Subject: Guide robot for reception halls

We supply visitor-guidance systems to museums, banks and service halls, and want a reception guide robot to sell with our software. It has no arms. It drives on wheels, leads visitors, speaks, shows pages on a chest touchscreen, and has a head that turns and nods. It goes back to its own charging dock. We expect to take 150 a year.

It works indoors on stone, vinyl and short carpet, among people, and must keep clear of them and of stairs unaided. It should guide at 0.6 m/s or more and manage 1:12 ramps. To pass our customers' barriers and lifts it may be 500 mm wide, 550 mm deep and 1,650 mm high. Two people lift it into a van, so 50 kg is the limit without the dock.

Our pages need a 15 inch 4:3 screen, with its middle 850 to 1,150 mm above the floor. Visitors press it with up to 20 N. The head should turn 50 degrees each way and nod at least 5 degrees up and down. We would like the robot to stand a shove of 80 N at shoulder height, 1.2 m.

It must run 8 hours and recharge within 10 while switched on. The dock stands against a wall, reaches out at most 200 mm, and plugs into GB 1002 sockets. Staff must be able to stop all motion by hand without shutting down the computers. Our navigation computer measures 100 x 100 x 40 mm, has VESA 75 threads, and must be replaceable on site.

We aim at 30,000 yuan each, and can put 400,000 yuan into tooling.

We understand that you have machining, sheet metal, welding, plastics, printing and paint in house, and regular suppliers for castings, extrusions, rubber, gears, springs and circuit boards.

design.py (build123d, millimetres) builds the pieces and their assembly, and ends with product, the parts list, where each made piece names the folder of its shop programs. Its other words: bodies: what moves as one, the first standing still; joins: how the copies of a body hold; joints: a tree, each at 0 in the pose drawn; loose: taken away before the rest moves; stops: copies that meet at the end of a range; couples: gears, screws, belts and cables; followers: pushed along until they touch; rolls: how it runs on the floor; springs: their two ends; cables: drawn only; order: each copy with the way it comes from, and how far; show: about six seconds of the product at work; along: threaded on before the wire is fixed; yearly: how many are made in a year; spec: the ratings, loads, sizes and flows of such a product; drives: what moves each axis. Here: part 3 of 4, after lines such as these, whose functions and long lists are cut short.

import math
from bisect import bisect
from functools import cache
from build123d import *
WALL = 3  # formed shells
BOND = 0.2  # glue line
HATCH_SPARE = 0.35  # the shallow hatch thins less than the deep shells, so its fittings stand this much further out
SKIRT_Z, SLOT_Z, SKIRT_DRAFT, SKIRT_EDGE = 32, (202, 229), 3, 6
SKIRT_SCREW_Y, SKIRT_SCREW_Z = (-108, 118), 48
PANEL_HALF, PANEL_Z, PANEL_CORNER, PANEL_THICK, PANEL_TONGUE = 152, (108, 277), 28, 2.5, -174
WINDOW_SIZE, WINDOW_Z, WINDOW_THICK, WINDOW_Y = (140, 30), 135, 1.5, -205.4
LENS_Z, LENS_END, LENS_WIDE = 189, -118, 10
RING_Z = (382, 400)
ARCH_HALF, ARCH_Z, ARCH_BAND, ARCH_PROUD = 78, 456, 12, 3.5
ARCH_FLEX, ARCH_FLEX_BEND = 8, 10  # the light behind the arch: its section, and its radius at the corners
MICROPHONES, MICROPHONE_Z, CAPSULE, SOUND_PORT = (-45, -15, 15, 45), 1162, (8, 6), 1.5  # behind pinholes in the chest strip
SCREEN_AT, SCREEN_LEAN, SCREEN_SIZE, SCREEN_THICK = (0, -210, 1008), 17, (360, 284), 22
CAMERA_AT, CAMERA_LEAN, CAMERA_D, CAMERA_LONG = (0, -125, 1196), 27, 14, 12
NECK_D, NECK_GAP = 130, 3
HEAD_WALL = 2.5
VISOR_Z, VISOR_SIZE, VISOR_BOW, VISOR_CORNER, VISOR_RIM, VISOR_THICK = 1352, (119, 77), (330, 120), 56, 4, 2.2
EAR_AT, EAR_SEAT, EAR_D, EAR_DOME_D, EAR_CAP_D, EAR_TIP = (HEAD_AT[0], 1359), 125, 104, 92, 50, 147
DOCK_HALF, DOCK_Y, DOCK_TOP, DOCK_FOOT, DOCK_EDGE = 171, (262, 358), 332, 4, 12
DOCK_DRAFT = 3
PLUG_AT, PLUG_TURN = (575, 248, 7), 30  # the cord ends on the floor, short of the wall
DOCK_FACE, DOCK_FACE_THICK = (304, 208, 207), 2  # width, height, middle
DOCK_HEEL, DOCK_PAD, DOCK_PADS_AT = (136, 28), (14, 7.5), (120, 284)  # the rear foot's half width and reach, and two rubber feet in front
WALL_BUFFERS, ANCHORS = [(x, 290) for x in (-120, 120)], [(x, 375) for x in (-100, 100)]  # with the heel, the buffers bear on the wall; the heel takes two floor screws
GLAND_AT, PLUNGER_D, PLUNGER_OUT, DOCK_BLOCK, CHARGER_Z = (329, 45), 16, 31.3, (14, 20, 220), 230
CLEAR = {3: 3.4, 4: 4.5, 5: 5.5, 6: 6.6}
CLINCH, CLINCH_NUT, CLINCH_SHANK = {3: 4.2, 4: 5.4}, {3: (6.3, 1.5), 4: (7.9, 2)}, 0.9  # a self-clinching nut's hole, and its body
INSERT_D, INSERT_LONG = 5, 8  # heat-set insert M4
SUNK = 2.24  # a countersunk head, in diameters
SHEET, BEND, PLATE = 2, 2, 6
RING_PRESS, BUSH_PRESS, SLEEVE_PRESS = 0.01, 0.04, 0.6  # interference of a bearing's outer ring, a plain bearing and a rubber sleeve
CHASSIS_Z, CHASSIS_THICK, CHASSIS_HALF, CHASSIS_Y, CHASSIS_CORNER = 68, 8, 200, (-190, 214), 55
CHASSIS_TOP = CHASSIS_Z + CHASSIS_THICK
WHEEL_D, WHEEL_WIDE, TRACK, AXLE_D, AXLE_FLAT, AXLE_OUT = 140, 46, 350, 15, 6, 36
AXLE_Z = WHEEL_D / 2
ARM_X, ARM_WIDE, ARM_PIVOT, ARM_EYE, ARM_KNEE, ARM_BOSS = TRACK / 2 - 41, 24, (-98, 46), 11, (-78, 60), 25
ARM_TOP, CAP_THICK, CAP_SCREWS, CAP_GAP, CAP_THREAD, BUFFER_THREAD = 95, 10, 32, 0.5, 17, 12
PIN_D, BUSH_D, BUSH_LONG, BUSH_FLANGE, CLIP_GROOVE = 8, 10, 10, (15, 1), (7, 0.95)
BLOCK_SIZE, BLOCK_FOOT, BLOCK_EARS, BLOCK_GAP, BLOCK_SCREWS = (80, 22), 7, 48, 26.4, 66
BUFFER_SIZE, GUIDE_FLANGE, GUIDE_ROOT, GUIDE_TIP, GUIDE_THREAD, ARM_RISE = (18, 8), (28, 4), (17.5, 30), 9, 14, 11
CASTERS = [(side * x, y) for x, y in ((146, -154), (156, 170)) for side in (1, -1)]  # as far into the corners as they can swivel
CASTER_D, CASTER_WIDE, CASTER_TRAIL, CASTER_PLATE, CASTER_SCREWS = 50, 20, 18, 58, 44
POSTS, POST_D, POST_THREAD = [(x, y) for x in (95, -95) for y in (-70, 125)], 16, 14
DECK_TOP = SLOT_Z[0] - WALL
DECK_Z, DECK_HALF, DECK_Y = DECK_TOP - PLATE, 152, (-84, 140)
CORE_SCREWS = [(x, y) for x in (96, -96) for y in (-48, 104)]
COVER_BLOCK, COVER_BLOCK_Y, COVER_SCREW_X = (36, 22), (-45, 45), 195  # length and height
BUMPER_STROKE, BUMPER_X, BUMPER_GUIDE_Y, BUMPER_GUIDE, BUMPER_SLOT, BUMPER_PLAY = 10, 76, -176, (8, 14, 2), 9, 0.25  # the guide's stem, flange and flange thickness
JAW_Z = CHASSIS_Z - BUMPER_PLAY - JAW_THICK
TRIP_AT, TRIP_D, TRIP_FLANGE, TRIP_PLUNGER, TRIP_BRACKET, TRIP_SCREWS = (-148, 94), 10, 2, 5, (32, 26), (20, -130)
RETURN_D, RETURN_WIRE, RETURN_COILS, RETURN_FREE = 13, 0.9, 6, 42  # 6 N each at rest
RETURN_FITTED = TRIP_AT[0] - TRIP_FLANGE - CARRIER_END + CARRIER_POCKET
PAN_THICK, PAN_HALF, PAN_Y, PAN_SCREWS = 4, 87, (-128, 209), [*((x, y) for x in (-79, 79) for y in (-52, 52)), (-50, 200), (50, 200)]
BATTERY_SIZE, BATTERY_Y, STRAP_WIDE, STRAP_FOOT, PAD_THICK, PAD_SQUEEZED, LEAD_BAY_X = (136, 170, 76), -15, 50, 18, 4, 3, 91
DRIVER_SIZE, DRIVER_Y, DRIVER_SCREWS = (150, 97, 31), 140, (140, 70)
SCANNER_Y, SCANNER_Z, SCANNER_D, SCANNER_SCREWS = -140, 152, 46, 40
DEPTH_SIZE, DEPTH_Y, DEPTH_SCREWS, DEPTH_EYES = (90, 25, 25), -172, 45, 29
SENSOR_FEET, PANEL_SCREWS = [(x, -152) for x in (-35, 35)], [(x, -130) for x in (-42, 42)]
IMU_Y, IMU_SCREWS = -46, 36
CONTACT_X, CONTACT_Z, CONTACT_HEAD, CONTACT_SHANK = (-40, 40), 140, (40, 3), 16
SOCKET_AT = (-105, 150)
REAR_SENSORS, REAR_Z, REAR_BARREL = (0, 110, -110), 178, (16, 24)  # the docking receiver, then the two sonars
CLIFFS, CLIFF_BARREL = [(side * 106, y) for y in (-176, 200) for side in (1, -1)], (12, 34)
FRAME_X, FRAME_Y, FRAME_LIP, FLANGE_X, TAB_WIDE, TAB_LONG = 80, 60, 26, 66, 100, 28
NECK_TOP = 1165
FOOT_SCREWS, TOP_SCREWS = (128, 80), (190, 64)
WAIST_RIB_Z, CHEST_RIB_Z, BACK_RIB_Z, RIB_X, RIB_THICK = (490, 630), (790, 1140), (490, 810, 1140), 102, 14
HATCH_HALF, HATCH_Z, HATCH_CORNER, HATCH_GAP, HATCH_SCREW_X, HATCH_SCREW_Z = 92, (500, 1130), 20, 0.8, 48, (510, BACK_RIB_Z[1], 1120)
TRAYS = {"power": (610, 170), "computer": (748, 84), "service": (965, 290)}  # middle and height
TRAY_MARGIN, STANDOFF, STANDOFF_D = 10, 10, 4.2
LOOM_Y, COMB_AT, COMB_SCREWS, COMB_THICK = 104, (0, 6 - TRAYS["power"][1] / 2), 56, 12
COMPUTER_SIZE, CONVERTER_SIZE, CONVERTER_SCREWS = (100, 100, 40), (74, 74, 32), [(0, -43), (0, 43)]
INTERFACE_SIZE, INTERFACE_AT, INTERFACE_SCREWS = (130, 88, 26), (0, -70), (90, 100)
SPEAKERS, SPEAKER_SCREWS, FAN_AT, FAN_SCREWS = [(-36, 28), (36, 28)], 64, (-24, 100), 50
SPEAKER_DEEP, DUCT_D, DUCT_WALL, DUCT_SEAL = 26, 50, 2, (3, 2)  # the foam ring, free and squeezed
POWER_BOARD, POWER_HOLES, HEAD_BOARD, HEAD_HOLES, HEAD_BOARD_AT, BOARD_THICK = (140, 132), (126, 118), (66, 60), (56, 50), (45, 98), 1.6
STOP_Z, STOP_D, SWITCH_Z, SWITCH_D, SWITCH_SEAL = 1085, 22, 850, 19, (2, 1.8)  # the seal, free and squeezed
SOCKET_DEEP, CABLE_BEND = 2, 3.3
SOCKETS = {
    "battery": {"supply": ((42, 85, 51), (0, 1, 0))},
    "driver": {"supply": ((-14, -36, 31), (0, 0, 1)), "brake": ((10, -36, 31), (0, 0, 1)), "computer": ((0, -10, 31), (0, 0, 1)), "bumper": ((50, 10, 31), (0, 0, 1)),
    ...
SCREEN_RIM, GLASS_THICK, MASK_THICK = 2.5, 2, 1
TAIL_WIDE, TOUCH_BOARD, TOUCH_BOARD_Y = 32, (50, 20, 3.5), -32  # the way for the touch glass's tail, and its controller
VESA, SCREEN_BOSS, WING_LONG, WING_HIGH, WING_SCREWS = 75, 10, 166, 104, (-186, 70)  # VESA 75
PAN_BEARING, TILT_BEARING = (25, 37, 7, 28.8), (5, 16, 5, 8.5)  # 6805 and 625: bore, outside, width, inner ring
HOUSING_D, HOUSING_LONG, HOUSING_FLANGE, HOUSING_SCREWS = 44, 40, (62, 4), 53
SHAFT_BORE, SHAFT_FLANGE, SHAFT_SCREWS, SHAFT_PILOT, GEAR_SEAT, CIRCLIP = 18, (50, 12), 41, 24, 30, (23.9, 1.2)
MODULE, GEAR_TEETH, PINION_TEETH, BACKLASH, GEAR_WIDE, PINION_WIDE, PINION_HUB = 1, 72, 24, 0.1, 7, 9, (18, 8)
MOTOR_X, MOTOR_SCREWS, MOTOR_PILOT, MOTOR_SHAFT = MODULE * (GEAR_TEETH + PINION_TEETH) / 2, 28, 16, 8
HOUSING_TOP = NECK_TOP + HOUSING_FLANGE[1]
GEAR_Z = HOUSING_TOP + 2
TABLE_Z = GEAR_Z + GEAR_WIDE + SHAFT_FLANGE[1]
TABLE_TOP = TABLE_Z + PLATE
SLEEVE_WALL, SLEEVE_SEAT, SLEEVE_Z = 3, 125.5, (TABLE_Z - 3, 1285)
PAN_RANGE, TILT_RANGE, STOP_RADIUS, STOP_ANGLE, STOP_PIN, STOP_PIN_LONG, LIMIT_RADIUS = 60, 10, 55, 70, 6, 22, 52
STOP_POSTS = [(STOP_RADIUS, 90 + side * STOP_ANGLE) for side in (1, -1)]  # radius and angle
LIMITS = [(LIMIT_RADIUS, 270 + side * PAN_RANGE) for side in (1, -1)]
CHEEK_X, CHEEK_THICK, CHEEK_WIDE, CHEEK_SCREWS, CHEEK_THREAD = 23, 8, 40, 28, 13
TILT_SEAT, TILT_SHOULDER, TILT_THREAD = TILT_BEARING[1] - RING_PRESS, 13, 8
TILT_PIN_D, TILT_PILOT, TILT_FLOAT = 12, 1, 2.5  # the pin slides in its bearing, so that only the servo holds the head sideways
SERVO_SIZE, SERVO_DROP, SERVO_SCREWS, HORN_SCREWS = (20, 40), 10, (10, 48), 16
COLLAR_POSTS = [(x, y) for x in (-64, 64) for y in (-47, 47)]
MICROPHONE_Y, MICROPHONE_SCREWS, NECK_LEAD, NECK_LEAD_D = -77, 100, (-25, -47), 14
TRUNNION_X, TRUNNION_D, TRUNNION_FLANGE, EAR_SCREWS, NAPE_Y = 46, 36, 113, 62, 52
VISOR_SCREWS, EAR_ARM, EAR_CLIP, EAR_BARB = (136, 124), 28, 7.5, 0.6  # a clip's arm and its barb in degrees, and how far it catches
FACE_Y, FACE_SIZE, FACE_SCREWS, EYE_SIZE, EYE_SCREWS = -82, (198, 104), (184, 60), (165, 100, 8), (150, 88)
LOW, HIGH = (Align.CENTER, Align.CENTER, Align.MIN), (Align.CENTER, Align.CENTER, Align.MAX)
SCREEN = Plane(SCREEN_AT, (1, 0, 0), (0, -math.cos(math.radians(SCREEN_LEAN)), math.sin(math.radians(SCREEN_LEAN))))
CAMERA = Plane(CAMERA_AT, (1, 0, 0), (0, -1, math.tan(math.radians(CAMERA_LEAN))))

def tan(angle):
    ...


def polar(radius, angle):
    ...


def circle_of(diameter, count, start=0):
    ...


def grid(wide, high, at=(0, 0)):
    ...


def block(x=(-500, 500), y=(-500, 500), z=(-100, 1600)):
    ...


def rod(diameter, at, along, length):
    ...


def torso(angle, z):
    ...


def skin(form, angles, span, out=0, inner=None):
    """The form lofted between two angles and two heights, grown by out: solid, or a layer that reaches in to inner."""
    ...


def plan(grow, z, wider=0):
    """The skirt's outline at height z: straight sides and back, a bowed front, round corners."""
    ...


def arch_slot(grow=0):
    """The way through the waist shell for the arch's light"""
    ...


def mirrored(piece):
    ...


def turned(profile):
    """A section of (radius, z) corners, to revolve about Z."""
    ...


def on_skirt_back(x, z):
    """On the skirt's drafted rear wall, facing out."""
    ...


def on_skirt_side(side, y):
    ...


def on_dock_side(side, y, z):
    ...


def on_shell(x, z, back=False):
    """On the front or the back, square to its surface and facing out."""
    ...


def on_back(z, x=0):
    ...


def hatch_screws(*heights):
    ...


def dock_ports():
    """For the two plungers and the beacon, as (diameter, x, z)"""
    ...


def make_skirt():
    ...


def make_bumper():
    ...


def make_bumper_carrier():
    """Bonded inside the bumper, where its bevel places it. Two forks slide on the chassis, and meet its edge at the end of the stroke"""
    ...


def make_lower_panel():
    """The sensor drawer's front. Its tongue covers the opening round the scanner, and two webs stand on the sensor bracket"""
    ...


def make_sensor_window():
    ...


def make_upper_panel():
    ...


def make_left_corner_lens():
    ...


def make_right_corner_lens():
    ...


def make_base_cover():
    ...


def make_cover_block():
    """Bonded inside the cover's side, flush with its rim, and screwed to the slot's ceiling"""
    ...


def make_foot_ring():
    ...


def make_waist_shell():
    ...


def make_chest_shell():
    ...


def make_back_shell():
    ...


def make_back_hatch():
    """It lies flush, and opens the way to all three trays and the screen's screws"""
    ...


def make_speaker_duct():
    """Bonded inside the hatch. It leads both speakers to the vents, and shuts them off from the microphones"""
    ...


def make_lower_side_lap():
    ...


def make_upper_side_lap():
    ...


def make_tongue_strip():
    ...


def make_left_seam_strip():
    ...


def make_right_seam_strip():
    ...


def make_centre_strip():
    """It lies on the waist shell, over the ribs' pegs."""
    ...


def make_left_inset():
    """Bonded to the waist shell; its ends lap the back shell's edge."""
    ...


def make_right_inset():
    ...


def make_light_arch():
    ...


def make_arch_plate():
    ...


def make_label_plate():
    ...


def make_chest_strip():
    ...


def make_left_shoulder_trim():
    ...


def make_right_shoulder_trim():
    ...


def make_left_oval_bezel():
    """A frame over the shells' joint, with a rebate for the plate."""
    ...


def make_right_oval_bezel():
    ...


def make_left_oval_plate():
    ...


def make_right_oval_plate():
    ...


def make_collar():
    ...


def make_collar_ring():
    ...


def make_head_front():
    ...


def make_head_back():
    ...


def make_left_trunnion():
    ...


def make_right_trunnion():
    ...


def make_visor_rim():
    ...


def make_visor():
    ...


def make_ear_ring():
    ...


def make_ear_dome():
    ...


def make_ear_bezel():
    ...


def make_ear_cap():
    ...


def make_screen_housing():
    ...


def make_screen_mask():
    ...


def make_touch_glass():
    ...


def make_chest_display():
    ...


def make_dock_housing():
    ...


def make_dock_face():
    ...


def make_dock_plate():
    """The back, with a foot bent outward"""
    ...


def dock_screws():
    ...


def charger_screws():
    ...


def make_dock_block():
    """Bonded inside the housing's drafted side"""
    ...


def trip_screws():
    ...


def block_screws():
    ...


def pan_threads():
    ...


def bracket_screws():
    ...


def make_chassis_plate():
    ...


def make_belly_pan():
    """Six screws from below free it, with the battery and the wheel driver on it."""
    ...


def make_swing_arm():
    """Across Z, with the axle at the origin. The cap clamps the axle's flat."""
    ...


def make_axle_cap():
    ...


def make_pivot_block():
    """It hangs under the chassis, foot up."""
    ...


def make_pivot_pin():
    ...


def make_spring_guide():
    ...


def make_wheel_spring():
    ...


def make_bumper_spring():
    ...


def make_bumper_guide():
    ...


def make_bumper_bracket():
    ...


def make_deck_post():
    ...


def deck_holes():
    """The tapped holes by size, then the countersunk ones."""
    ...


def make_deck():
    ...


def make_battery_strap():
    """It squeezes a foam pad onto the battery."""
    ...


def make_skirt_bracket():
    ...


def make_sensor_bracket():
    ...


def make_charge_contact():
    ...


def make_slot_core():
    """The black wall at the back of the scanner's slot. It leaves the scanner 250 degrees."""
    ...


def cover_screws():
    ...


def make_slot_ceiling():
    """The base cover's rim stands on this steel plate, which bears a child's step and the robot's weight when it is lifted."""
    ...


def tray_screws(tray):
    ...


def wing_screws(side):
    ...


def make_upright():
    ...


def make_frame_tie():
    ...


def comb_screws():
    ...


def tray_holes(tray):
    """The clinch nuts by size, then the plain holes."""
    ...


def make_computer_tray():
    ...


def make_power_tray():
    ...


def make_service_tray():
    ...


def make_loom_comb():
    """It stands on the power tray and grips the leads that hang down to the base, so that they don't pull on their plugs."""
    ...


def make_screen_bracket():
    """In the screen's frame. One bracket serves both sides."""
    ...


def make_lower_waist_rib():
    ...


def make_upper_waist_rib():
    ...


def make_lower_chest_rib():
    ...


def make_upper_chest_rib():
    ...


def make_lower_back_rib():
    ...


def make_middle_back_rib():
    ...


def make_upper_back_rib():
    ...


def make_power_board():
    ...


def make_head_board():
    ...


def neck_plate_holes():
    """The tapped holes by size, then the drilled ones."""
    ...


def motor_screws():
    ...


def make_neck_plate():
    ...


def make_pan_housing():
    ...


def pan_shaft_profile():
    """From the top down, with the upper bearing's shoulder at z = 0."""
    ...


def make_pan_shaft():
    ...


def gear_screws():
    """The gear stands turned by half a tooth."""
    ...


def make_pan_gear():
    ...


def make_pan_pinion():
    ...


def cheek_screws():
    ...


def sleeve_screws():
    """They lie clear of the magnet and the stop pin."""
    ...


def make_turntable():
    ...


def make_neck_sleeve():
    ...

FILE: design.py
def cheek_outline(above):
    """A post that leans forward from the turntable to the tilt axis, which is the origin."""
    half, (x, foot) = CHEEK_WIDE / 2, (-EAR_AT[0], TABLE_TOP - EAR_AT[1])
    with BuildSketch() as s:
        Polygon((x - half, foot), (x + half, foot), (x + half, foot + 50), (half, -45), (half, above), (-half, above), (-half, -45), (x - half, foot + 50), align=None)
        fillet(s.vertices().filter_by(lambda v: v.Y > foot + 1), 12)
    return s.sketch


def cheek_threads():
    return [(-EAR_AT[0] + way * CHEEK_SCREWS / 2, TABLE_TOP - EAR_AT[1], CHEEK_THICK / 2) for way in (1, -1)]


def servo_screws():
    return grid(*SERVO_SCREWS, (0, -SERVO_DROP))


def servo_window():
    with BuildSketch() as s:
        with Locations((0, -SERVO_DROP)):
            RectangleRounded(SERVO_SIZE[0] + 0.4, SERVO_SIZE[1] + 0.4, 2.2)
    return s.sketch


def make_servo_cheek():
    with BuildPart() as p:
        extrude(cheek_outline(22) - servo_window(), amount=CHEEK_THICK, dir=(0, 0, 1))
        with Locations(*servo_screws()):
            Hole(1.5)
        add([rod(4, at, (0, 1, 0), CHEEK_THREAD) for at in cheek_threads()], mode=Mode.SUBTRACT)
    return p.part


def make_bearing_cheek():
    with BuildPart() as p:
        extrude(cheek_outline(16), amount=CHEEK_THICK, dir=(0, 0, 1))
        Cylinder(TILT_SEAT / 2, TILT_BEARING[2], align=LOW, mode=Mode.SUBTRACT)
        Cone(TILT_SEAT / 2 + 0.3, TILT_SEAT / 2, 0.3, align=LOW, mode=Mode.SUBTRACT)
        Hole(TILT_SHOULDER / 2)
        add([rod(4, at, (0, 1, 0), CHEEK_THREAD) for at in cheek_threads()], mode=Mode.SUBTRACT)
    return p.part


def tilt_pin_profile():
    long, r, end = TRUNNION_X + TILT_PILOT - CHEEK_X - CHEEK_THICK, TILT_BEARING[0] / 2 - 0.01, -TILT_BEARING[2] - 0.5
    body, stop = TILT_PIN_D / 2, TILT_FLOAT
    return [(0, long - TILT_THREAD), (2, long - TILT_THREAD), (2, long), (body - 0.5, long), (body, long - 0.5), (body, stop + 1), (3.75, stop + 1), (3.75, stop),
            (r, stop), (r, end + 0.5), (r - 0.5, end), (0, end)]


def make_tilt_pin():
    with BuildPart() as p:
        revolve(turned(tilt_pin_profile()), axis=Axis.Z)
    return p.part


def make_face_frame():
    with BuildPart() as p:
        with BuildSketch():
            RectangleRounded(*FACE_SIZE, 20)
            with GridLocations(VISOR_SCREWS[0], 0, 2, 1):
                SlotCenterToCenter(VISOR_SCREWS[1], 11, rotation=90)
            RectangleRounded(124, 70, 6, mode=Mode.SUBTRACT)
        extrude(amount=SHEET)
        with Locations(*grid(*FACE_SCREWS), *grid(*EYE_SCREWS), *grid(*VISOR_SCREWS)):
            Hole(CLEAR[3] / 2)
    return p.part


# ---------------------------------------------------------------- bought units, drawn to their outside sizes

def cased(size, threads=(), d=3, deep=6, corner=3):
    """A case that stands on z = 0, with tapped holes in its underside."""
    with BuildPart() as p:
        with BuildSketch():
            RectangleRounded(*size[:2], corner)
        extrude(amount=size[2])
        if threads:
            add([rod(d, (x, y, 0), (0, 0, 1), deep) for x, y in threads], mode=Mode.SUBTRACT)
    return p.part


def flanged(size, flange, holes, d):
    """A case on a flange 2 thick, with clearance holes."""
    with BuildPart() as p:
        add([cased(size), cased((*flange, 2))])
        with Locations(*holes):
            Hole(CLEAR[d] / 2)
    return p.part


def socketed(unit, piece):
    with BuildPart() as p:
        add(piece)
        with BuildSketch(*[Plane(at, z_dir=way) for at, way in SOCKETS[unit].values()]):
            Trapezoid(12, 9, 80)
        extrude(amount=-SOCKET_DEEP, mode=Mode.SUBTRACT)
    return p.part


def stepped(*steps, bore=0):
    """Cylinders in a row along Z, as (diameter, from, to)."""
    with BuildPart() as p:
        add([rod(d, (0, 0, z0), (0, 0, 1), z1 - z0) for d, z0, z1 in steps])
        if bore:
            Hole(bore / 2)
    return p.part


def cable_sleeve(hole):
    return stepped((hole + SLEEVE_PRESS, -PLATE, 0), (hole + 3, 0, 1.5), bore=hole - 2.5)


def clinch_nut(d):
    wide, high = CLINCH_NUT[d]
    return stepped((CLINCH[d], -CLINCH_SHANK, 0), (wide, 0, high), bore=d)


def make_hub_stator():
    with BuildPart() as p:
        add(stepped((AXLE_D - 0.04, -WHEEL_WIDE / 2 - AXLE_OUT, -WHEEL_WIDE / 2), (22, -WHEEL_WIDE / 2 - 3, 18), (92, -15, 15)))
        add(block(x=(AXLE_FLAT, 20), z=(-100, -WHEEL_WIDE / 2 - 4)), mode=Mode.SUBTRACT)
    return p.part


def make_hub_rotor():
    with BuildPart() as p:
        Cylinder(55, WHEEL_WIDE)
        chamfer(p.edges().filter_by(GeomType.CIRCLE), 3)
        add(stepped((22.1, -WHEEL_WIDE, 18.1), (93, -15.5, 15.5)), mode=Mode.SUBTRACT)
        with Locations(*[(x, y, WHEEL_WIDE / 2) for x, y in circle_of(88, 6)]):
            Cylinder(4, 2, align=HIGH, mode=Mode.SUBTRACT)
    return p.part


def make_tyre():
    with BuildPart() as p:
        Cylinder(WHEEL_D / 2, WHEEL_WIDE - 6)
        fillet(p.edges().filter_by(GeomType.CIRCLE), 8)
        Hole(55)
    return p.part


def make_caster_plate():
    with BuildPart() as p:
        add(Pos(0, 0, CHASSIS_Z - 2) * cased((CASTER_PLATE, CASTER_PLATE, 2), corner=6))
        add(stepped((34, CHASSIS_Z - 7, CHASSIS_Z - 2), (10, CHASSIS_Z - 12, CHASSIS_Z - 7)))
        add([rod(CLEAR[5], (x, y, CHASSIS_Z), (0, 0, -1), 2) for x, y in grid(CASTER_SCREWS, CASTER_SCREWS)], mode=Mode.SUBTRACT)
    return p.part


def make_caster_fork():
    top, half, z = CHASSIS_Z - 7, CASTER_WIDE / 2 + 0.5, CASTER_D / 2
    with BuildPart() as p:
        with BuildSketch(Plane.YZ) as s:
            Polygon((-12, top), (-12, top - 8), (CASTER_TRAIL - 6, z - 7), (CASTER_TRAIL + 8, z - 7), (CASTER_TRAIL + 4, top), align=None)
            fillet(s.vertices().group_by(Axis.Y)[0], 6)
        extrude(amount=half + 2.5, both=True)
        add(block(x=(-half, half), z=(0, top - 5)), mode=Mode.SUBTRACT)
        add([stepped((36, top - 5, top)), rod(6, (-half, CASTER_TRAIL, z), (1, 0, 0), 2 * half)])
        add(rod(10.1, (0, 0, top), (0, 0, -1), 5), mode=Mode.SUBTRACT)
    return p.part


def make_caster_wheel():
    with BuildPart() as p:
        Cylinder(CASTER_D / 2, CASTER_WIDE)
        fillet(p.edges().filter_by(GeomType.CIRCLE), 4)
        Hole(3.05)
    return p.part


def make_scanner():
    with BuildPart() as p:
        add(cased((50, 50, 30), grid(SCANNER_SCREWS, SCANNER_SCREWS)))
        add(stepped((SCANNER_D, 30, 72)))
    return p.part


def make_depth_camera():
    with BuildPart() as p:
        add(cased(DEPTH_SIZE, [(x, 0) for x in (-DEPTH_SCREWS / 2, DEPTH_SCREWS / 2)], corner=10))
        with Locations(*[(x, 0, DEPTH_SIZE[2]) for x in (-DEPTH_EYES, 0, DEPTH_EYES)]):
            Cylinder(5, 1, align=HIGH, mode=Mode.SUBTRACT)
    return p.part


def make_battery():
    with BuildPart() as p:
        Box(*BATTERY_SIZE, align=LOW)
        fillet(p.edges().filter_by(Axis.Y), 3)
    return p.part


def barrel(d, long):
    """A threaded sensor with a flange at its face."""
    return stepped((d, -long, 0), (d + 4, 0, 2))


def make_bumper_switch():
    """Its flange and nose seat the bumper's spring."""
    with BuildPart() as p:
        add(stepped((TRIP_D, -22, TRIP_FLANGE + 6), (RETURN_D + 2, 0, TRIP_FLANGE)))
        add(rod(TRIP_PLUNGER + 0.1, (0, 0, -BUMPER_STROKE), (0, 0, 1), 30), mode=Mode.SUBTRACT)
    return p.part

@cache
def make_left_corner_light():
    with BuildPart() as p:
        loft([plan(-WALL - BOND, z) for z in (LENS_Z + 0.7, LENS_Z + 6.7)], ruled=True)
        loft([plan(-WALL - BOND - 4, z) for z in (LENS_Z, SLOT_Z[0])], ruled=True, mode=Mode.SUBTRACT)
        add(block(x=(PANEL_HALF + 6, 300), y=(-300, LENS_END - 4)), mode=Mode.INTERSECT)
    return p.part


def make_right_corner_light():
    return mirrored(make_left_corner_light())


def make_arch_light():
    with BuildPart() as p:
        add(skin(torso, (236, 304), (RING_Z[1] - 8, ARCH_Z + 8), 0, -ARCH_FLEX))
        extrude(arch_slot(), amount=300, dir=(0, -1, 0), mode=Mode.INTERSECT)
    return p.part


def make_speaker():
    with BuildPart() as p:
        add(flanged((54, 54, SPEAKER_DEEP), (54, SPEAKER_SCREWS + 9), [(0, v) for v in (-SPEAKER_SCREWS / 2, SPEAKER_SCREWS / 2)], 3))
        with Locations((0, 0, SPEAKER_DEEP)):
            Cone(8, 23, 6, align=HIGH, mode=Mode.SUBTRACT)
    return p.part


def make_fan():
    with BuildPart() as p:
        add(cased((60, 60, 15)))
        Hole(28)
        Cylinder(12, 15, align=LOW)
        with BuildSketch(Plane.XY.offset(2)):
            with PolarLocations(20, 7):
                Rectangle(18, 6, rotation=15)
        extrude(amount=10)
        with Locations(*grid(FAN_SCREWS, FAN_SCREWS)):
            Hole(CLEAR[4] / 2)
    return p.part


def make_stop_head():
    with BuildPart() as p:
        add(stepped((14, 8, 14), (36, 14, 24)))
        fillet(p.edges().group_by(Axis.Z)[-1], 6)
    return p.part


def make_pan_motor():
    with BuildPart() as p:
        add(stepped((32, -102, -88), (35, -88, -38), (36, -38, 0), (MOTOR_PILOT - 0.05, 0, 2)))
        add([rod(3, (x, y, 0), (0, 0, -1), 6) for x, y in circle_of(MOTOR_SCREWS, 4, 45)], mode=Mode.SUBTRACT)
        add(rod(MOTOR_SHAFT + 0.05, (0, 0, 2), (0, 0, -1), 12), mode=Mode.SUBTRACT)
    return p.part


def make_pan_motor_shaft():
    with BuildPart() as p:
        add(stepped((MOTOR_SHAFT - 0.02, -10, 28)))
        add(block(x=(MOTOR_SHAFT / 2 - 1, 10), z=(10, 30)), mode=Mode.SUBTRACT)
    return p.part


def make_tilt_servo():
    """Its ears lie on z = 0, and its output on the Z axis."""
    with BuildPart() as p:
        add([Pos(0, -SERVO_DROP, -27) * cased((*SERVO_SIZE, 37), corner=2.2), Pos(0, -SERVO_DROP) * cased((SERVO_SIZE[0], SERVO_SCREWS[1] + 8, 2), corner=2.2)])
        with Locations(*servo_screws()):
            Hole(CLEAR[3] / 2)
        add(rod(6.05, (0, 0, 10), (0, 0, -1), 8), mode=Mode.SUBTRACT)
    return p.part


def make_servo_horn():
    face = TRUNNION_X - CHEEK_X - CHEEK_THICK
    with BuildPart() as p:
        add(stepped((6, 2, face - 4), (22, face - 4, face)))
        with Locations(*circle_of(HORN_SCREWS, 4)):
            Hole(1.5)
    return p.part


def make_eye_display():
    with BuildPart() as p:
        add([cased(EYE_SIZE, grid(*EYE_SCREWS)), Pos(0, 0, -10) * cased((100, 60, 10))])
    return p.part


def make_wall_buffer():
    with BuildPart() as p:
        Cylinder(10, DOCK_HEEL[1] - SHEET, align=LOW)
        Cylinder(2, 8, align=LOW, mode=Mode.SUBTRACT)
    return p.part


def make_mains_plug():
    """GB 1002, two flat blades"""
    with BuildPart() as p:
        add(cased((24, 14, 30)))
        with Locations(*[(x, 0, 30) for x in (-6.35, 6.35)]):
            Box(1.5, 6.4, 16, align=LOW)
    return p.part


def make_circlip():
    with BuildPart() as p:
        add(stepped((28.6, -CIRCLIP[1], 0), bore=CIRCLIP[0]))
        add(block(x=(0, 20), y=(-2, 2)), mode=Mode.SUBTRACT)
    return p.part


def make_e_clip():
    with BuildPart() as p:
        add(stepped((14, 0, 0.9), bore=CLIP_GROOVE[0]))
        add(block(x=(0, 20), y=(-2.9, 2.9)), mode=Mode.SUBTRACT)
    return p.part


def nut(d, flats, thick):
    with BuildPart() as p:
        with BuildSketch():
            RegularPolygon(flats / 2, 6, major_radius=False)
            Circle(d / 2, mode=Mode.SUBTRACT)
        extrude(amount=thick)
    return p.part


@cache
def screw(size):
    """A standard screw by its name: its head bears on z = 0, and its shank points down."""
    kind, sizes = size.split()
    d, long = map(float, sizes.lstrip("M").split("x"))
    wide, high = {"ISO4762": (1.5 * d + 1, d), "ISO7380": (1.9 * d, 0.55 * d), "TAPPING": (1.9 * d, 0.83 * d),
                  "ISO10642": (SUNK * d, 0), "ISO4026": (d, 0)}[kind]
    shank = [(0, -long), (0.39 * d, -long), (d / 2, 0.12 * d - long)]
    crown = [(d / 2, 0), (wide / 2, 0), (wide / 2, 0.9 * high), (0.45 * wide, high)] if kind == "ISO4762" else \
            [(d / 2, 0), (wide / 2, 0), (wide / 2, 0.2 * high), (0.42 * wide, 0.65 * high), (0.27 * wide, high)] if high else \
            [(d / 2, (d - wide) / 2), (wide / 2, 0)] if wide > d else [(d / 2, 0)]
    with BuildPart() as p:
        revolve(turned([*shank, *crown, (0, high)]), axis=Axis.Z)
        with BuildSketch(Plane.XY.offset(high)):
            RegularPolygon(0.28 * d, 6, major_radius=False)
        extrude(amount=-0.4 * d, mode=Mode.SUBTRACT)
    return p.part


# ---------------------------------------------------------------- places

UP, DOWN, LEFT, RIGHT, AHEAD, BEHIND = (0, 0, 1), (0, 0, -1), (1, 0, 0), (-1, 0, 0), (0, -1, 0), (0, 1, 0)
SIDES, HOME, TURNED = (1, -1), Location(), Rot(0, 0, 180)


def facing(at, way, x=None):
    return Plane(origin=at, x_dir=x, z_dir=way).location


def over(place, spots, z=0, flip=False):
    return [place * Pos(x, y, z) * Rot(180 * flip, 0, 0) for x, y in spots]


def on_frame(z, way):
    """The outer face of a tie or tray on the uprights' flanges."""
    return facing((0, way[1] * (FRAME_Y + SHEET), z), way, (-way[1], 0, 0))


WHEELS = [facing((side * TRACK / 2, 0, AXLE_Z), (side, 0, 0), DOWN) for side in SIDES]
ARMS = [facing((side * ARM_X, 0, AXLE_Z), LEFT, BEHIND) for side in SIDES]
BUSHES = [facing((side * ARM_X + way * ARM_WIDE / 2, *ARM_PIVOT), (way, 0, 0)) for side in SIDES for way in SIDES]
PINS = [facing((side * (ARM_X + BLOCK_EARS / 2), *ARM_PIVOT), (side, 0, 0), UP) for side in SIDES]
CAPS = [Pos(side * ARM_X, 0, AXLE_Z - AXLE_FLAT) for side in SIDES]
SKIRT_BRACKETS = [Pos(0, y) * turn for turn in (HOME, TURNED) for y in SKIRT_SCREW_Y]
CONTACTS = [on_skirt_back(x, CONTACT_Z).location for x in CONTACT_X]
SOCKET = on_skirt_back(*SOCKET_AT).location
REAR = [on_skirt_back(x, REAR_Z).location for x in REAR_SENSORS]
CLIFF_SENSORS = over(HOME, CLIFFS, CHASSIS_Z, True)
BUMPER_GUIDES = over(HOME, [(side * BUMPER_X, BUMPER_GUIDE_Y) for side in SIDES], JAW_Z)
TRIPS = [facing((side * BUMPER_X, *TRIP_AT), AHEAD, LEFT) for side in SIDES]
DEPTH_CAMERA = facing((0, DEPTH_Y, WINDOW_Z), AHEAD, LEFT)
TIES = [on_frame(z, AHEAD) for z in (*WAIST_RIB_Z, *CHEST_RIB_Z)]
TRAY = {name: on_frame(z, BEHIND) for name, (z, _) in TRAYS.items()}
CONVERTER, COMPUTER = (TRAY[name] * Pos(0, 0, -SHEET) * Rot(0, 180, 0) for name in ("power", "computer"))
UNITS = {"battery": Pos(0, BATTERY_Y, CHASSIS_Z), "driver": Pos(0, DRIVER_Y, CHASSIS_Z), "computer": COMPUTER, "interface": TRAY["service"] * Pos(*INTERFACE_AT)}
HATCH_SCREWS = [at.offset(HATCH_SPARE).location for at in hatch_screws(*HATCH_SCREW_Z)]
BOARDS = [TRAY["power"] * Pos(0, 0, STANDOFF - SHEET), TRAY["service"] * Pos(*HEAD_BOARD_AT, STANDOFF - SHEET)]
BOARD_HOLES = [over(board, grid(*holes)) for board, holes in zip(BOARDS, (POWER_HOLES, HEAD_HOLES))]
STOP, SWITCH = on_back(STOP_Z).offset(BOND).location, on_back(SWITCH_Z).offset(SWITCH_SEAL[1]).location
CAPSULES = [on_shell(x, MICROPHONE_Z).location for x in MICROPHONES]
GLASS = SCREEN.location
INSERTS = over(GLASS, grid(VESA, VESA), -SCREEN_THICK - SCREEN_BOSS, True)
HATCH_INSERTS = [at * Pos(0, 0, -WALL - HATCH_SPARE - 0.3) for at in HATCH_SCREWS]
BUMPER_INSERTS = [at * Pos(0, 0, CHASSIS_TOP + BUMPER_PLAY - JAW_Z) * Rot(180, 0, 0) for at in BUMPER_GUIDES]
TOUCH = GLASS * Pos(0, TOUCH_BOARD_Y, SCREEN_RIM - SCREEN_THICK)
NECK, HOUSING, TABLE = Pos(0, 0, NECK_TOP), Pos(0, 0, HOUSING_TOP), Pos(0, 0, TABLE_Z)
PAN_BEARINGS = [HOUSING * Pos(0, 0, z) for z in (-PAN_BEARING[2], -HOUSING_LONG)]
GEAR, PINION, MOTOR = Pos(0, 0, GEAR_Z) * Rot(0, 0, 180 / GEAR_TEETH), Pos(MOTOR_X, 0, GEAR_Z - 1), Pos(MOTOR_X, 0, NECK_TOP - PLATE)
CHEEKS = [facing((x, *EAR_AT), LEFT, BEHIND) for x in (CHEEK_X, -CHEEK_X - CHEEK_THICK)]
SERVO = CHEEKS[0] * Pos(0, 0, CHEEK_THICK)
EARS = [facing((side * EAR_SEAT, *EAR_AT), (side, 0, 0), BEHIND) for side in SIDES]
FACE = facing((0, FACE_Y, VISOR_Z), AHEAD, LEFT)
DOCK_FRONT = facing((0, DOCK_Y[0] - BOND / 2, DOCK_FACE[2]), AHEAD, LEFT)
DOCK_BLOCKS = [Pos(side * (DOCK_HALF - WALL - DOCK_BLOCK[0] / 2), DOCK_Y[1], (DOCK_FOOT + DOCK_TOP) / 2) * Rot(0, 90 - 90 * side, 0) for side in SIDES]
DOCK_PADS = [facing((side * DOCK_PADS_AT[0], DOCK_PADS_AT[1], DOCK_FOOT + (DOCK_Y[1] - DOCK_PADS_AT[1]) * tan(DOCK_DRAFT)), (0, -tan(DOCK_DRAFT), -1)) for side in SIDES]
*PLUNGERS, BEACON = over(DOCK_FRONT, [(x, z - DOCK_FACE[2]) for _, x, z in dock_ports()], DOCK_FACE_THICK)
DOCK_NUT = Pos(0, 0, -DOCK_FACE_THICK - BOND / 2 - WALL - 3)
GLAND, CHARGER = on_dock_side(1, *GLAND_AT).location, facing((0, DOCK_Y[1], CHARGER_Z), AHEAD, LEFT)
PLUG = Pos(PLUG_AT) * Rot(0, 0, PLUG_TURN) * facing((0, 0, 0), LEFT, BEHIND)

SCREWS = {  # by task: size, places. Those that run in metal get a medium thread locker
    "casters": ("ISO7380 M5x8", [at for caster in CASTERS for at in over(HOME, grid(CASTER_SCREWS, CASTER_SCREWS, caster), CHASSIS_Z - 2, True)]),
    "pivot blocks": ("ISO4762 M5x12", over(HOME, block_screws(), CHASSIS_Z - BLOCK_FOOT, True)),
    "left cap": ("ISO4762 M6x25", over(CAPS[0], circle_of(CAP_SCREWS, 2, 90), -CAP_THICK, True)),
    "right cap": ("ISO4762 M6x25", over(CAPS[1], circle_of(CAP_SCREWS, 2, 90), -CAP_THICK, True)),
    "skirt brackets": ("ISO4762 M4x8", over(HOME, bracket_screws(), CHASSIS_TOP + SHEET)),
    "bumper brackets": ("ISO4762 M4x8", over(HOME, trip_screws(), CHASSIS_TOP + SHEET)),
    "bumper": ("ISO4762 M4x25", [at * Pos(0, 0, -BUMPER_GUIDE[2]) * Rot(180, 0, 0) for at in BUMPER_GUIDES]),
    "strap and driver": ("ISO7380 M4x6", over(HOME, pan_threads(), CHASSIS_Z + SHEET)),
    "belly pan": ("ISO4762 M5x10", over(HOME, PAN_SCREWS, CHASSIS_Z - PAN_THICK, True)),
    "scanner": ("ISO4762 M3x6", over(HOME, grid(SCANNER_SCREWS, SCANNER_SCREWS, (0, SCANNER_Y)), SCANNER_Z - SHEET, True)),
    "depth camera": ("ISO4762 M3x6", over(DEPTH_CAMERA, circle_of(DEPTH_SCREWS, 2), -SHEET, True)),
    "lower panel": ("TAPPING 4.2x13", over(HOME, PANEL_SCREWS, SCANNER_Z - SHEET, True)),
    "sensor bracket": ("ISO4762 M4x12", over(HOME, SENSOR_FEET, CHASSIS_Z, True)),
    "posts": ("ISO4762 M6x20", over(HOME, POSTS, CHASSIS_Z, True)),
    "deck": ("ISO10642 M6x16", over(HOME, POSTS, DECK_TOP)),
    "guides": ("ISO10642 M5x16", over(HOME, deck_holes()[1][5], DECK_TOP)),
    "inertial sensor": ("ISO4762 M3x8", over(HOME, deck_holes()[0][3], DECK_TOP + 2)),
    "skirt": ("ISO7380 M4x8", [on_skirt_side(side, y).location for side in SIDES for y in SKIRT_SCREW_Y]),
    "core": ("ISO4762 M5x40", over(HOME, CORE_SCREWS, SLOT_Z[1])),
    "cover": ("TAPPING 4.2x13", over(HOME, cover_screws(), SLOT_Z[1] - WALL, True)),
    "feet": ("ISO4762 M6x10", over(HOME, grid(*FOOT_SCREWS), DECK_TOP + SHEET)),
    "ties": ("ISO4762 M4x8", [at for tie in TIES for at in over(tie, circle_of(2 * FLANGE_X, 2))]),
    **{f"{name} tray": ("ISO4762 M4x8", over(TRAY[name], tray_screws(name))) for name in TRAYS},
    "computer": ("ISO4762 M4x8", over(TRAY["computer"], grid(VESA, VESA))),
    "comb": ("ISO4762 M3x8", over(TRAY["power"], comb_screws(), 4)),
    "converter": ("ISO7380 M4x6", over(CONVERTER, CONVERTER_SCREWS, 2)),
    "power board": ("ISO4762 M3x6", [at * Pos(0, 0, BOARD_THICK) for at in BOARD_HOLES[0]]),
    "head board": ("ISO4762 M3x6", [at * Pos(0, 0, BOARD_THICK) for at in BOARD_HOLES[1]]),
    "interface and speakers": ("ISO4762 M3x6", over(TRAY["service"], tray_holes("service")[0][3], 2)),
    "fan": ("ISO4762 M4x20", over(TRAY["service"], tray_holes("service")[0][4], 15)),
    "wings": ("ISO4762 M4x8", [facing(at + Vector(side * SHEET, 0, 0), (side, 0, 0)) for side in SIDES for at in wing_screws(side)]),
    "screen": ("ISO4762 M4x8", [at * Pos(0, 0, SHEET) for at in INSERTS]),
    "waist": ("TAPPING 4.2x13", [at for tie in TIES[:2] for at in over(tie, circle_of(2 * RIB_X, 2), -SHEET, True)]),
    "chest": ("TAPPING 4.2x13", [at for tie in TIES[2:] for at in over(tie, circle_of(2 * RIB_X, 2), -SHEET, True)]),
    "back": ("ISO4762 M4x10", [facing((side * FLANGE_X, FRAME_Y + 6, z), BEHIND) for z in BACK_RIB_Z for side in SIDES]),
    "hatch": ("ISO7380 M4x10", HATCH_SCREWS),
    "housing": ("ISO10642 M3x10", over(HOUSING, circle_of(HOUSING_SCREWS, 4, 45))),
    "pan motor": ("ISO4762 M3x10", over(NECK, motor_screws())),
    "gear": ("ISO10642 M3x12", over(GEAR, gear_screws(), 0, True)),
    "pinion": ("ISO4026 M4x6", [PINION * facing((MOTOR_SHAFT / 2 + 5, 0, PINION_WIDE + PINION_HUB[1] / 2), LEFT)]),
    "microphones": ("ISO4762 M3x8", over(NECK, neck_plate_holes()[0][3][4:], 2)),
    "cheeks": ("ISO4762 M4x16", over(TABLE, cheek_screws(), 0, True)),
    "turntable": ("ISO4762 M4x16", over(TABLE, circle_of(SHAFT_SCREWS, 4, 45), PLATE)),
    "servo": ("ISO4762 M3x8", over(SERVO, servo_screws(), 2)),
    "sleeve": ("ISO7380 M3x8", [facing(way * (NECK_D / 2) + Vector(0, 0, TABLE_Z + PLATE / 2), way) for way in sleeve_screws()]),
    "neck plate": ("ISO4762 M4x10", over(NECK, grid(*TOP_SCREWS))),
    "collar": ("ISO4762 M4x10", over(NECK, COLLAR_POSTS, WALL)),
    "horn": ("ISO4762 M3x8", over(EARS[0], circle_of(HORN_SCREWS, 4), TRUNNION_X + 4 - EAR_SEAT)),
    "tilt pin": ("ISO4762 M4x10", over(EARS[1], [(0, 0)], TRUNNION_X + 4 - EAR_SEAT)),
    "eye display": ("ISO4762 M3x6", over(FACE, grid(*EYE_SCREWS), 0, True)),
    "face frame": ("TAPPING 2.9x9.5", over(FACE, grid(*FACE_SCREWS), SHEET)),
    "visor": ("TAPPING 2.9x9.5", over(FACE, grid(*VISOR_SCREWS), 0, True)),
    "nape": ("TAPPING 2.9x9.5", [facing((x, NAPE_Y + HEAD_WALL, z), BEHIND) for x, z in grid(*FACE_SCREWS, (0, VISOR_Z))]),
    "ears": ("TAPPING 2.9x9.5", [at for ear in EARS for at in over(ear, circle_of(EAR_SCREWS, 3), 3)]),
    "charger": ("ISO7380 M4x6", [facing((x, DOCK_Y[1] - 2, z), AHEAD) for x, z in charger_screws()]),
    "wall buffers": ("ISO4762 M4x8", [facing((x, DOCK_Y[1], z), AHEAD) for x, z in WALL_BUFFERS]),
    "dock": ("TAPPING 4.2x13", [facing((x, DOCK_Y[1] + SHEET, z), BEHIND) for x, z in dock_screws()]),
}
CLINCHED = {  # by task: how far under the screw's head its nut sits, and in which sheet; the uprights go by side
    "skirt": (WALL + SHEET, "Skirt bracket"), "sensor bracket": (CHASSIS_THICK + SHEET, "Sensor bracket-1"), "charger": (2 * SHEET, "Dock plate-1"),
    **{task: (2 * SHEET, "Upright") for task in ("ties", "wings", *(f"{name} tray" for name in TRAYS))}, "back": (6 + SHEET, "Upright"), "neck plate": (PLATE + SHEET, "Upright"),
    "converter": (2 * SHEET, "Power tray-1"), "comb": (4 + SHEET, "Power tray-1"), "interface and speakers": (2 * SHEET, "Service tray-1"), "fan": (15 + SHEET, "Service tray-1")}


def clinch_nuts(d):
    """Those of one size, as (name, place, sheet)."""
    found = [(at * Pos(0, 0, -grip) * Rot(180, 0, 0), {"Upright": f"Upright-{1 + (at.position.X < 0)}", "Skirt bracket": f"Skirt bracket-{k}"}.get(sheet, sheet))
             for task, (grip, sheet) in CLINCHED.items() if f"M{d}x" in SCREWS[task][0] for k, at in enumerate(SCREWS[task][1], 1)]
    return [(f"Clinch nut M{d}-{k}", *nut) for k, nut in enumerate(found, 1)]


def screws(size):
    return [place * screw(size) for kind, places in SCREWS.values() if kind == size for place in places]


def screw_piece(size):
    kind, sizes = size.split()
    return {"ISO4762": "Cap", "ISO7380": "Button", "ISO10642": "Countersunk", "ISO4026": "Set", "TAPPING": "Tapping"}[kind] + f" screw {sizes}"


def screw_names(*tasks):
    names = []
    for task in tasks:
        size, before = SCREWS[task][0], list(SCREWS)[:list(SCREWS).index(task)]
        first = sum(len(SCREWS[other][1]) for other in before if SCREWS[other][0] == size)
        names += [f"{screw_piece(size)}-{first + k + 1}" for k in range(len(SCREWS[task][1]))]
    return names


def each(piece, places):
    return [place * piece for place in places]


if __name__ == "__main__":
    assembly = Compound(children=[
        Pos(0, 0, CHASSIS_Z) * make_chassis_plate(),  # Chassis plate-1
        *each(make_caster_plate(), over(HOME, CASTERS)),  # Caster plate
        *each(make_caster_fork(), over(HOME, CASTERS)),  # Caster fork
        *each(make_caster_wheel(), [facing((x, y + CASTER_TRAIL, CASTER_D / 2), LEFT) for x, y in CASTERS]),  # Caster wheel
        *each(make_pivot_block(), over(HOME, [(side * ARM_X, ARM_PIVOT[0]) for side in SIDES], CHASSIS_Z, True)),  # Pivot block
        *each(make_pivot_pin(), PINS),  # Pivot pin
        *each(make_e_clip(), [pin * Pos(0, 0, -BLOCK_EARS - 1.12) for pin in PINS]),  # Pivot clip
        *each(make_swing_arm(), ARMS),  # Swing arm
        *each(stepped((BUSH_D + BUSH_PRESS, -BUSH_LONG, 0), (BUSH_FLANGE[0], 0, BUSH_FLANGE[1]), bore=PIN_D + 0.03), BUSHES),  # Arm bush
        *each(make_axle_cap(), CAPS),  # Axle cap
        *each(make_hub_stator(), WHEELS),  # Hub stator
        *each(make_hub_rotor(), WHEELS),  # Hub rotor
        *each(make_tyre(), WHEELS),  # Tyre
        *each(stepped((4, -10, 0), (BUFFER_SIZE[0], 0, BUFFER_SIZE[1])), over(HOME, deck_holes()[1][5], ARM_TOP)),  # Bump stop
        *each(make_wheel_spring(), over(HOME, deck_holes()[1][5], ARM_TOP)),  # Wheel spring
        *each(make_spring_guide(), over(HOME, deck_holes()[1][5], DECK_Z)),  # Spring guide
        *each(make_deck_post(), over(HOME, POSTS, CHASSIS_TOP)),  # Deck post
        Pos(0, 0, DECK_TOP) * make_deck(),  # Deck-1
        UNITS["battery"] * socketed("battery", make_battery()),  # Battery-1
        UNITS["battery"] * Pos(0, 0, BATTERY_SIZE[2]) * cased((STRAP_WIDE, BATTERY_SIZE[1] - 20, PAD_THICK)),  # Battery pad-1
        UNITS["battery"] * make_battery_strap(),  # Battery strap-1
        Pos(0, 0, CHASSIS_Z) * make_belly_pan(),  # Belly pan-1
        UNITS["driver"] * socketed("driver", flanged((DRIVER_SIZE[0] - 22, *DRIVER_SIZE[1:]), DRIVER_SIZE[:2], grid(*DRIVER_SCREWS), 4)),  # Wheel driver-1
        HOME * make_sensor_bracket(),  # Sensor bracket-1
        Pos(0, SCANNER_Y, SCANNER_Z) * make_scanner(),  # Laser scanner-1
        DEPTH_CAMERA * make_depth_camera(),  # Depth camera-1
        Pos(0, IMU_Y, DECK_TOP) * flanged((26, 20, 12), (IMU_SCREWS + 8, 20), circle_of(IMU_SCREWS, 2), 3),  # Inertial sensor-1
        *each(make_skirt_bracket(), SKIRT_BRACKETS),  # Skirt bracket
        *each(barrel(*CLIFF_BARREL), CLIFF_SENSORS),  # Cliff sensor
        *each(nut(CLIFF_BARREL[0], 17, 4), over(HOME, CLIFFS, CHASSIS_TOP)),  # Cliff nut
        HOME * make_skirt(),  # Skirt-1
        HOME * make_bumper(),  # Bumper-1
        HOME * make_bumper_carrier(),  # Bumper carrier-1
        *each(make_bumper_guide(), BUMPER_GUIDES),  # Bumper guide
        *each(make_bumper_bracket(), [Pos(side * BUMPER_X, 0) for side in SIDES]),  # Bumper bracket
        *each(make_bumper_spring(), [at * Pos(0, 0, TRIP_FLANGE) for at in TRIPS]),  # Bumper spring
        *each(make_bumper_switch(), TRIPS),  # Bumper switch
        *each(stepped((TRIP_PLUNGER, 0, TRIP_FLANGE + RETURN_FITTED)), TRIPS),  # Bumper plunger
        *each(nut(TRIP_D, 13, 3), [at * Pos(0, 0, -SHEET - 3) for at in TRIPS]),  # Bumper nut
        HOME * make_lower_panel(),  # Lower panel-1
        facing((0, WINDOW_Y, WINDOW_Z), AHEAD, LEFT) * make_sensor_window(),  # Sensor window-1
        HOME * make_left_corner_lens(),  # Left corner lens-1
        HOME * make_right_corner_lens(),  # Right corner lens-1
        HOME * make_left_corner_light(),  # Left corner light-1
        HOME * make_right_corner_light(),  # Right corner light-1
        *each(make_charge_contact(), CONTACTS),  # Charge contact
        *each(stepped((18, -1.6, 0), bore=6.4), [at * Pos(0, 0, -WALL) for at in CONTACTS]),  # Contact washer
        *each(nut(6, 10, 5.2), [at * Pos(0, 0, -WALL - 1.6 - 5.2) for at in CONTACTS]),  # Contact nut
        SOCKET * stepped((6.5, -13, -8), (8, -8, 0), (10, 0, 2), bore=5.6),  # Charge socket-1
        SOCKET * Pos(0, 0, -WALL - 4) * nut(8, 13, 4),  # Socket nut-1
        REAR[0] * barrel(*REAR_BARREL),  # Docking receiver-1
        *each(barrel(*REAR_BARREL), REAR[1:]),  # Rear sonar
        *each(nut(REAR_BARREL[0], 20, 3), [*(at * Pos(0, 0, -WALL - 3) for at in REAR), BEACON * DOCK_NUT]),  # Sensor nut
        Pos(0, 0, SLOT_Z[0]) * make_slot_core(),  # Slot core-1
        Pos(0, 0, SLOT_Z[1]) * make_slot_ceiling(),  # Slot ceiling-1
        HOME * make_base_cover(),  # Base cover-1
        *each(make_cover_block(), [Pos(0, y) * turn for turn in (HOME, TURNED) for y in COVER_BLOCK_Y]),  # Cover block
        HOME * make_upper_panel(),  # Upper panel-1
        HOME * make_foot_ring(),  # Foot ring-1
        *each(make_upright(), (HOME, TURNED)),  # Upright
        *each(make_frame_tie(), TIES),  # Frame tie
        TRAY["computer"] * make_computer_tray(),  # Computer tray-1
        UNITS["computer"] * socketed("computer", cased(COMPUTER_SIZE, grid(VESA, VESA), 4, 8)),  # Navigation computer-1
        TRAY["power"] * make_power_tray(),  # Power tray-1
        CONVERTER * flanged(CONVERTER_SIZE, (CONVERTER_SIZE[0], 98), CONVERTER_SCREWS, 4),  # Converter-1
        BOARDS[0] * make_power_board(),  # Power board-1
        TRAY["power"] * Pos(*COMB_AT) * make_loom_comb(),  # Loom comb-1
        TRAY["service"] * make_service_tray(),  # Service tray-1
        BOARDS[1] * make_head_board(),  # Head board-1
        *each(stepped((STANDOFF_D, 0, STANDOFF), bore=3), [at * Pos(0, 0, -STANDOFF) for at in BOARD_HOLES[0] + BOARD_HOLES[1]]),  # Standoff
        UNITS["interface"] * socketed("interface", flanged(INTERFACE_SIZE, (104, 110), grid(*INTERFACE_SCREWS), 3)),  # Interface computer-1
        *each(make_speaker(), over(TRAY["service"], SPEAKERS)),  # Speaker
        *each(stepped((DUCT_D + 3, 0, DUCT_SEAL[0]), bore=DUCT_D - 2 * DUCT_WALL), over(TRAY["service"], SPEAKERS, SPEAKER_DEEP)),  # Speaker seal
        TRAY["service"] * Pos(*FAN_AT) * make_fan(),  # Fan-1
        *each(make_screen_bracket(), (GLASS, GLASS * TURNED)),  # Screen bracket
        GLASS * make_screen_housing(),  # Screen housing-1
        *each(stepped((INSERT_D, -INSERT_LONG, 0), bore=4), INSERTS + HATCH_INSERTS + BUMPER_INSERTS),  # Insert
        GLASS * Pos(0, 0, -GLASS_THICK - MASK_THICK) * make_chest_display(),  # Chest display-1
        GLASS * Pos(0, 0, -GLASS_THICK - MASK_THICK) * make_screen_mask(),  # Screen mask-1
        GLASS * make_touch_glass(),  # Touch glass-1
        TOUCH * cased(TOUCH_BOARD, corner=1),  # Touch controller-1
        HOME * make_waist_shell(),  # Waist shell-1
        HOME * make_lower_waist_rib(),  # Lower waist rib-1
        HOME * make_upper_waist_rib(),  # Upper waist rib-1
        HOME * make_tongue_strip(),  # Tongue strip-1
        HOME * make_left_seam_strip(),  # Left seam strip-1
        HOME * make_right_seam_strip(),  # Right seam strip-1
        HOME * make_centre_strip(),  # Centre strip-1
        HOME * make_light_arch(),  # Light arch-1
        HOME * make_arch_plate(),  # Arch plate-1
        HOME * make_arch_light(),  # Arch light-1
        HOME * make_left_inset(),  # Left inset-1
        HOME * make_right_inset(),  # Right inset-1
        HOME * make_chest_shell(),  # Chest shell-1
        HOME * make_lower_chest_rib(),  # Lower chest rib-1
        HOME * make_upper_chest_rib(),  # Upper chest rib-1
        HOME * make_label_plate(),  # Label plate-1
        HOME * make_chest_strip(),  # Chest strip-1
        *each(stepped((CAPSULE[0], -CAPSULE[1], 0)), CAPSULES),  # Microphone capsule
        HOME * make_back_shell(),  # Back shell-1
        HOME * make_lower_back_rib(),  # Lower back rib-1
        HOME * make_middle_back_rib(),  # Middle back rib-1
        HOME * make_upper_back_rib(),  # Upper back rib-1

        *each(make_lower_side_lap(), (HOME, TURNED)),  # Lower side lap
        *each(make_upper_side_lap(), (HOME, TURNED)),  # Upper side lap
        HOME * make_back_hatch(),  # Back hatch-1
        HOME * make_speaker_duct(),  # Speaker duct-1
        STOP * stepped((STOP_D, -40, 0), (30, 0, 8)),  # Stop button-1
        STOP * make_stop_head(),  # Stop mushroom-1
        STOP * Pos(0, 0, -WALL - 4.35) * nut(STOP_D, 26, 4),  # Stop nut-1
        SWITCH * stepped((SWITCH_D, -22, 0), (SWITCH_D + 4, 0, 2), (SWITCH_D - 4, 2, 4)),  # Main switch-1
        SWITCH * stepped((SWITCH_D + 4, -SWITCH_SEAL[0], 0), bore=SWITCH_D),  # Switch seal-1
        SWITCH * Pos(0, 0, -SWITCH_SEAL[1] - WALL - 3.15) * nut(SWITCH_D, 22, 3),  # Switch nut-1
        HOME * make_left_shoulder_trim(),  # Left shoulder trim-1
        HOME * make_right_shoulder_trim(),  # Right shoulder trim-1
        HOME * make_left_oval_bezel(),  # Left oval bezel-1
        HOME * make_right_oval_bezel(),  # Right oval bezel-1
        HOME * make_left_oval_plate(),  # Left oval plate-1
        HOME * make_right_oval_plate(),  # Right oval plate-1
        HOME * make_collar(),  # Collar-1
        HOME * make_collar_ring(),  # Collar ring-1
        CAMERA.location * stepped((CAMERA_D, -CAMERA_LONG, 0), (8, 0, 0.8)),  # Collar camera-1
        NECK * make_neck_plate(),  # Neck plate-1
        HOUSING * make_pan_housing(),  # Pan housing-1
        *each(stepped((PAN_BEARING[1], 0, PAN_BEARING[2]), bore=PAN_BEARING[3] + 0.1), PAN_BEARINGS),  # Pan bearing outer
        *each(stepped((PAN_BEARING[3], 0, PAN_BEARING[2]), bore=PAN_BEARING[0]), PAN_BEARINGS),  # Pan bearing inner
        HOUSING * make_pan_shaft(),  # Pan shaft-1
        HOUSING * Pos(0, 0, -HOUSING_LONG - 0.05) * make_circlip(),  # Pan circlip-1
        *each(cable_sleeve(SHAFT_BORE), [HOUSING * Pos(0, 0, pan_shaft_profile()[end][1]) * Rot(180 * end, 0, 0) for end in (0, -1)]),  # Shaft sleeve
        NECK * Pos(*NECK_LEAD) * cable_sleeve(NECK_LEAD_D),  # Plate sleeve-1
        GEAR * make_pan_gear(),  # Pan gear-1
        PINION * make_pan_pinion(),  # Pan pinion-1
        MOTOR * make_pan_motor(),  # Pan motor-1
        MOTOR * make_pan_motor_shaft(),  # Pan motor shaft-1
        *each(stepped((5, -10, 22)), over(NECK, [polar(*at) for at in LIMITS])),  # Limit switch
        *each(nut(5, 8, 2.7), over(NECK, [polar(*at) for at in LIMITS])),  # Limit nut
        *each(stepped((STOP_PIN + 0.04, 0, STOP_PIN_LONG), bore=3.6), [*over(NECK, [polar(*at) for at in STOP_POSTS], -PLATE), TABLE * Pos(0, STOP_RADIUS, PLATE - STOP_PIN_LONG)]),  # Stop pin
        NECK * Pos(0, MICROPHONE_Y) * flanged((88, 12, 8), (MICROPHONE_SCREWS + 10, 12), circle_of(MICROPHONE_SCREWS, 2), 3),  # Microphone array-1
        TABLE * make_turntable(),  # Turntable-1
        TABLE * Pos(0, -LIMIT_RADIUS) * stepped((6, 0, PLATE)),  # Limit magnet-1
        Pos(0, 0, SLEEVE_Z[0]) * make_neck_sleeve(),  # Neck sleeve-1
        CHEEKS[0] * make_servo_cheek(),  # Servo cheek-1
        CHEEKS[1] * make_bearing_cheek(),  # Bearing cheek-1
        SERVO * make_tilt_servo(),  # Tilt servo-1
        SERVO * make_servo_horn(),  # Servo horn-1
        CHEEKS[1] * stepped((TILT_BEARING[1], 0, TILT_BEARING[2]), bore=TILT_BEARING[3] + 0.1),  # Tilt bearing outer-1
        CHEEKS[1] * stepped((TILT_BEARING[3], 0, TILT_BEARING[2]), bore=TILT_BEARING[0]),  # Tilt bearing inner-1
        CHEEKS[1] * Rot(180, 0, 0) * make_tilt_pin(),  # Tilt pin-1
        HOME * make_head_front(),  # Head front-1
        HOME * make_head_back(),  # Head back-1
        HOME * make_left_trunnion(),  # Left trunnion-1
        HOME * make_right_trunnion(),  # Right trunnion-1
        FACE * make_face_frame(),  # Face frame-1
        FACE * Pos(0, 0, SHEET) * make_eye_display(),  # Eye display-1
        HOME * make_visor_rim(),  # Visor rim-1
        HOME * make_visor(),  # Visor-1
        *each(make_ear_ring(), EARS),  # Ear ring
        *each(make_ear_dome(), EARS),  # Ear dome
        *each(make_ear_bezel(), EARS),  # Ear bezel
        *each(make_ear_cap(), EARS),  # Ear cap
        HOME * make_dock_plate(),  # Dock plate-1
        HOME * make_dock_housing(),  # Dock housing-1
        DOCK_FRONT * make_dock_face(),  # Dock face-1
        *each(make_dock_block(), DOCK_BLOCKS),  # Dock block
        *each(stepped((DOCK_PAD[0], 0, DOCK_PAD[1])), DOCK_PADS),  # Dock foot
        CHARGER * flanged((150, 70, 40), (176, 70), circle_of(164, 2), 4),  # Charger-1
        *each(stepped((PLUNGER_D, -30, 0), (PLUNGER_D + 8, 0, 6), (12, 6, PLUNGER_OUT)), PLUNGERS),  # Dock plunger
        *each(nut(PLUNGER_D, 19, 3), [at * DOCK_NUT for at in PLUNGERS]),  # Plunger nut
        BEACON * barrel(*REAR_BARREL),  # Dock beacon-1
        *each(make_wall_buffer(), [facing((x, DOCK_Y[1] + SHEET, z), BEHIND) for x, z in WALL_BUFFERS]),  # Wall buffer
        GLAND * stepped((17, 0, 1.5), bore=12),  # Gland seal-1
        GLAND * Pos(0, 0, 1.3) * stepped((12, -8, 0), (17, 0, 3.5), (12, 3.5, 5.5), (16.7, 5.5, 22), bore=6.5),  # Dock gland-1
        GLAND * Pos(0, 0, -WALL - 3) * nut(12, 17, 3),  # Gland nut-1
        PLUG * make_mains_plug(),  # Mains plug-1
        *each(clinch_nut(3), [at for _, at, _ in clinch_nuts(3)]),  # Clinch nut M3
        *each(clinch_nut(4), [at for _, at, _ in clinch_nuts(4)]),  # Clinch nut M4
        *screws("ISO10642 M3x10"),  # Countersunk screw M3x10
        *screws("ISO10642 M3x12"),  # Countersunk screw M3x12
        *screws("ISO10642 M5x16"),  # Countersunk screw M5x16
        *screws("ISO10642 M6x16"),  # Countersunk screw M6x16
        *screws("ISO4026 M4x6"),  # Set screw M4x6
        *screws("ISO4762 M3x6"),  # Cap screw M3x6
        *screws("ISO4762 M3x8"),  # Cap screw M3x8
        *screws("ISO4762 M3x10"),  # Cap screw M3x10
        *screws("ISO4762 M4x8"),  # Cap screw M4x8
        *screws("ISO4762 M4x10"),  # Cap screw M4x10
        *screws("ISO4762 M4x12"),  # Cap screw M4x12
